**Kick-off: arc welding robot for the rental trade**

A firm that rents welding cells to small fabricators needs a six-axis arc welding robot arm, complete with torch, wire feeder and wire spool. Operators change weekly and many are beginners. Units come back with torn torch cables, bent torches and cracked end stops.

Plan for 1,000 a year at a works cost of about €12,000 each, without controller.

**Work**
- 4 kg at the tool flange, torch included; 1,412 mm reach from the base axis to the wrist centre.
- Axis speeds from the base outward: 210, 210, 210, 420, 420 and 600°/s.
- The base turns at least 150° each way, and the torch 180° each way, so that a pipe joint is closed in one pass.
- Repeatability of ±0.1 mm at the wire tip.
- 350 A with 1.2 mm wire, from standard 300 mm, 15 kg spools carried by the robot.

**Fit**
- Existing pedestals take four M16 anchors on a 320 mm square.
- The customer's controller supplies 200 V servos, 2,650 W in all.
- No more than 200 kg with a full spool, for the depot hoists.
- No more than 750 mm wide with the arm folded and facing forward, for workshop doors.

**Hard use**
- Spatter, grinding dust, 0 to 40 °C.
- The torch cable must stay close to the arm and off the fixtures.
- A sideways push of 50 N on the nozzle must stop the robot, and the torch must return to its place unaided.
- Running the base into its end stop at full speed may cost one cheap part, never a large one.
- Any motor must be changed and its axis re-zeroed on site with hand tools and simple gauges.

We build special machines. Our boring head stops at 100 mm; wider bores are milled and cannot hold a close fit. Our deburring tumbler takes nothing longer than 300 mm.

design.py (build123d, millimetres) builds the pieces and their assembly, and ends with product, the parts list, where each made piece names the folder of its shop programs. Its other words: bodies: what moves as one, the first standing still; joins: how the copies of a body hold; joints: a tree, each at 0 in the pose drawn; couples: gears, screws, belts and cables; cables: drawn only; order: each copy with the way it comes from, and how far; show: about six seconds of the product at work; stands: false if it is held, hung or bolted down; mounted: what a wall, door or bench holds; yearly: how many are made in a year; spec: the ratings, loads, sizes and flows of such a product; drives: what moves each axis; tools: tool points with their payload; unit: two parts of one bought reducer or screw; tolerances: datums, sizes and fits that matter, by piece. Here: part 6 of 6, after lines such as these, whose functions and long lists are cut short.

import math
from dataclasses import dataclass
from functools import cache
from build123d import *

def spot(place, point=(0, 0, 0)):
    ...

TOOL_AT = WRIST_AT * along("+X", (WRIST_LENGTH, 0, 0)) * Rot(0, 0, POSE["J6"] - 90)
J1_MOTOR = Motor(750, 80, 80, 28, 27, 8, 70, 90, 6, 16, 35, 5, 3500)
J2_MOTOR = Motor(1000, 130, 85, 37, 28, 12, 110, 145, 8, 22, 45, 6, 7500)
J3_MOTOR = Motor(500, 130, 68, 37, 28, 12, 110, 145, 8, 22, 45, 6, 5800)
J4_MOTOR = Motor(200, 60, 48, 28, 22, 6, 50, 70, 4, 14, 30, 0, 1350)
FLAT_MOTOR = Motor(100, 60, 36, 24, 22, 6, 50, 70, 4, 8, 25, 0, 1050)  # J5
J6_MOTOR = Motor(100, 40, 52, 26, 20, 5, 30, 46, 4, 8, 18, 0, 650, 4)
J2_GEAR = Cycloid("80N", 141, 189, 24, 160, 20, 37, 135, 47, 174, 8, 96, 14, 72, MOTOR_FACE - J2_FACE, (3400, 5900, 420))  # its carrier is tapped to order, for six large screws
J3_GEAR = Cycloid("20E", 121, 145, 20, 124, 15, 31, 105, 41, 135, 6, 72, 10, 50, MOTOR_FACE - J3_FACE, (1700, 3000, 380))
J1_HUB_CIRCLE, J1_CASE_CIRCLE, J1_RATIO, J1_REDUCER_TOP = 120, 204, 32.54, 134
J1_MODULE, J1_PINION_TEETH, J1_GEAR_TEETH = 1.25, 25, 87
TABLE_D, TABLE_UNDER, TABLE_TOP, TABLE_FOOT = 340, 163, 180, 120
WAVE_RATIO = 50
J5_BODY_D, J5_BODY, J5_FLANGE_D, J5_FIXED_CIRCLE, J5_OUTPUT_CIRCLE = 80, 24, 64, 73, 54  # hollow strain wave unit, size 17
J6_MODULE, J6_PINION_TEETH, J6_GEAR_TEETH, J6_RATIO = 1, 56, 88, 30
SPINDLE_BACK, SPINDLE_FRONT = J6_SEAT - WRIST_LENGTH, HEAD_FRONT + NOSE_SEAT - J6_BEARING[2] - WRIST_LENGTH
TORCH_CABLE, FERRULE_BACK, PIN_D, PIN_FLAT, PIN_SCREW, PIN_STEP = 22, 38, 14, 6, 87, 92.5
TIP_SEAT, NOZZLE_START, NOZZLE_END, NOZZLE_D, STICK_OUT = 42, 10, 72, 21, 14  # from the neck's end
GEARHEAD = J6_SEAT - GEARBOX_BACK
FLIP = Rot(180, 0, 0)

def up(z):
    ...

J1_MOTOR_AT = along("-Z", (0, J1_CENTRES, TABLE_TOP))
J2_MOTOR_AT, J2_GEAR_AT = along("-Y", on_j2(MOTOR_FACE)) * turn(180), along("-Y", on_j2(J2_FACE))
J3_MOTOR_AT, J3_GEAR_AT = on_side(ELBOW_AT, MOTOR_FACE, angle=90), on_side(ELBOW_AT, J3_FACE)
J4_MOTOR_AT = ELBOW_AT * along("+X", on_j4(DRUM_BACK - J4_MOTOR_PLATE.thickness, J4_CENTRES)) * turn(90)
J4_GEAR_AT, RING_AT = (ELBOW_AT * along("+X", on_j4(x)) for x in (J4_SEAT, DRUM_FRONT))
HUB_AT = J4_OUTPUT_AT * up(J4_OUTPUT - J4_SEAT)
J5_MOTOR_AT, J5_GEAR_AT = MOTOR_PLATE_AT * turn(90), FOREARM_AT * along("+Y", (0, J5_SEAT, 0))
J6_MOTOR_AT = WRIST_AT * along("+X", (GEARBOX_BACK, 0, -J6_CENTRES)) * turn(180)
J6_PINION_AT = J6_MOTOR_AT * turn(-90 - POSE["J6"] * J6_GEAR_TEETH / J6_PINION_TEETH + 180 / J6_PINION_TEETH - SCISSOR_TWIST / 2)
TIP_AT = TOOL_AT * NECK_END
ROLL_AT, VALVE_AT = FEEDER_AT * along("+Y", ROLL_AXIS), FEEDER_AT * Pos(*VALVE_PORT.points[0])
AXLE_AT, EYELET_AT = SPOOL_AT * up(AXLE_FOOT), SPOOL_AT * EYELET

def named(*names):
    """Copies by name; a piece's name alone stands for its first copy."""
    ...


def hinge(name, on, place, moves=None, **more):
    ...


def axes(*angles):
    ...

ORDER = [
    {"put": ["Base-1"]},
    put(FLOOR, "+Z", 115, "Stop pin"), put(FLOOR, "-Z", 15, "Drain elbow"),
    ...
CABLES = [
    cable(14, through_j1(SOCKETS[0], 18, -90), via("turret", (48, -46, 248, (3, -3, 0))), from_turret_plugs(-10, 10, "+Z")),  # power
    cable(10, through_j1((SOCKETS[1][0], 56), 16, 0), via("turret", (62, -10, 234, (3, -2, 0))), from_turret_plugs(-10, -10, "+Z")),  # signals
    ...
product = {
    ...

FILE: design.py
    "joints": [
        hinge("J1", "base", up(TABLE_FOOT), "turret"),
        hinge("J2", "turret", J2_GEAR_AT * FLIP, "lower arm"),
        hinge("J3", "lower arm", J3_GEAR_AT * FLIP, "elbow"),
        hinge("J4", "elbow", HUB_AT, "forearm"),
        hinge("J5", "forearm", J5_GEAR_AT * up(J5_BODY), "wrist"),
        hinge("J6", "wrist", TOOL_AT * up(SPINDLE_FRONT), "torch"),
        hinge("J1 centre gear", "turret", up(TABLE_FOOT)), hinge("J1 rotor", "turret", J1_MOTOR_AT * FLIP),
        hinge("J2 rotor", "turret", J2_MOTOR_AT * FLIP), hinge("J3 rotor", "elbow", J3_MOTOR_AT * FLIP),
        hinge("J4 input", "elbow", J4_GEAR_AT), hinge("J4 rotor", "elbow", J4_MOTOR_AT),
        hinge("J5 input", "forearm", J5_GEAR_AT), hinge("J5 rotor", "forearm", J5_MOTOR_AT * FLIP),
        hinge("J6 pinion", "wrist", J6_PINION_AT * up(GEARHEAD)), hinge("J6 rotor", "wrist", J6_MOTOR_AT),
        hinge("feed roll", "elbow", ROLL_AT),
        hinge("spool", "turret", AXLE_AT, holds_by=named("Friction washer", "Spool hub")),
    ],
    "couples": [
        {"follows": "J1 centre gear", "drive": "J1", "ratio": -J1_RATIO, "between": named("J1 centre gear", "J1 reducer carrier"), "unit": True},
        {"follows": "J1 rotor", "drive": "J1 centre gear", "ratio": -J1_GEAR_TEETH / J1_PINION_TEETH, "between": named("J1 pinion", "J1 centre gear")},
        {"follows": "J2 rotor", "drive": "J2", "ratio": J2_GEAR.ratio, "between": named("J2 input gear", "J2 reducer carrier"), "unit": True},
        {"follows": "J3 rotor", "drive": "J3", "ratio": -J3_GEAR.ratio, "between": named("J3 input gear", "J3 reducer carrier"), "unit": True},
        {"follows": "J4 input", "drive": "J4", "ratio": -WAVE_RATIO, "between": named("J4 wave generator", "J4 flexspline"), "unit": True},
        {"follows": "J4 rotor", "drive": "J4 input", "between": named("J4 motor pulley", "J4 pulley"), "belt": "J4 belt-1"},
        {"follows": "J5 input", "drive": "J5", "ratio": -WAVE_RATIO, "between": named("J5 wave generator", "J5 flexspline"), "unit": True},
        {"follows": "J5 rotor", "drive": "J5 input", "between": named("J5 motor pulley", "J5 pulley"), "belt": "J5 belt-1"},
        {"follows": "J6 pinion", "drive": "J6", "ratio": -J6_GEAR_TEETH / J6_PINION_TEETH, "between": named("J6 pinion", "J6 spindle")},
        {"follows": "J6 rotor", "drive": "J6 pinion", "ratio": -J6_RATIO, "between": named("J6 wave generator", "J6 gearhead shaft"), "unit": True},
    ],
    "drives": [  # the motor's torque through ratio and efficiency, or the reducer's rating where that is less
        {"joint": joint, "by": named(*by), "rated": rated, "peak": peak, "speed": speed, "brake": joint != "feed roll"} for joint, by, rated, peak, speed in [
            ("J1", ("J1 stator", "J1 rotor"), 215, 635, 210),  # 2.39 N m x 113 x 0.8, and 13 / 4.4 of that at the peak current
            ("J2", ("J2 stator", "J2 rotor"), 538, 1610, 210),  # 4.77 N m x 141 x 0.8, at up to 4935 rpm; the 80N is rated 784 and 1960
            ("J3", ("J3 stator", "J3 rotor"), 167, 412, 210),  # the 20E's rating at 15 rpm; the motor gives 2.39 N m x 121 x 0.8
            ("J4", ("J4 stator", "J4 rotor"), 28, 110, 420),  # (0.64 N m x 64 / 40, less 0.4 of drag in unit and bearings) x 50 x 0.9
            ("J5", ("Flat stator", "Flat rotor"), 20, 44, 420),  # (0.32 N m x 48 / 28, less 0.1 of drag in unit and bearings) x 50 x 0.9
            ("J6", ("J6 stator", "J6 rotor"), 3.4, 7, 600),  # the gearhead's 2.2 N m x 88 / 56
            ("feed roll", ("Feeder motor", "Feed roll"), 3, 6, 1200)]],  # 22 m of wire a minute
    "tools": [{"on": "J6 spindle-1", "at": spot(TOOL_AT), "payload_kg": 4}],
    "cables": CABLES,
    "order": ORDER,
    "show": [
        {"move": {**axes(10, -3, 3, -1.5, 0, 1), "feed roll": 720, "spool": 96}, "seconds": 1.2, "steady": True},
        {"move": {**axes(19.5, -3.5, 4, -3.5, -1, 1), "feed roll": 1440, "spool": 192}, "seconds": 1.2, "steady": True},
        {"move": axes(20, -5, -9, 6, 9, -12), "seconds": 0.5},
        {"move": axes(-75, 15, -30, 110, 15, -220), "seconds": 1.6},
        {"move": axes(0, -2, -12, 9, 10, -13), "seconds": 1.4},
        {"move": axes(0, 0, 0, 0, 0, 0), "seconds": 0.5},
    ],
    "stands": False,
    "mounted": ["Base-1"],
    "spec": {"grams": 154000 + 12000 + 15700,
             "volts": 200, "watts": sum(motor.watts for motor in (J1_MOTOR, J2_MOTOR, J3_MOTOR, J4_MOTOR, FLAT_MOTOR, J6_MOTOR)),
             "flows": [{"of": "argon", "bar": 0.1, "in": spot(TOOL_AT, (0, 0, FERRULE_BACK + 3)), "out": spot(TIP_AT, (5.5, 0, NOZZLE_END - 4)), "bore": 2}]},
}
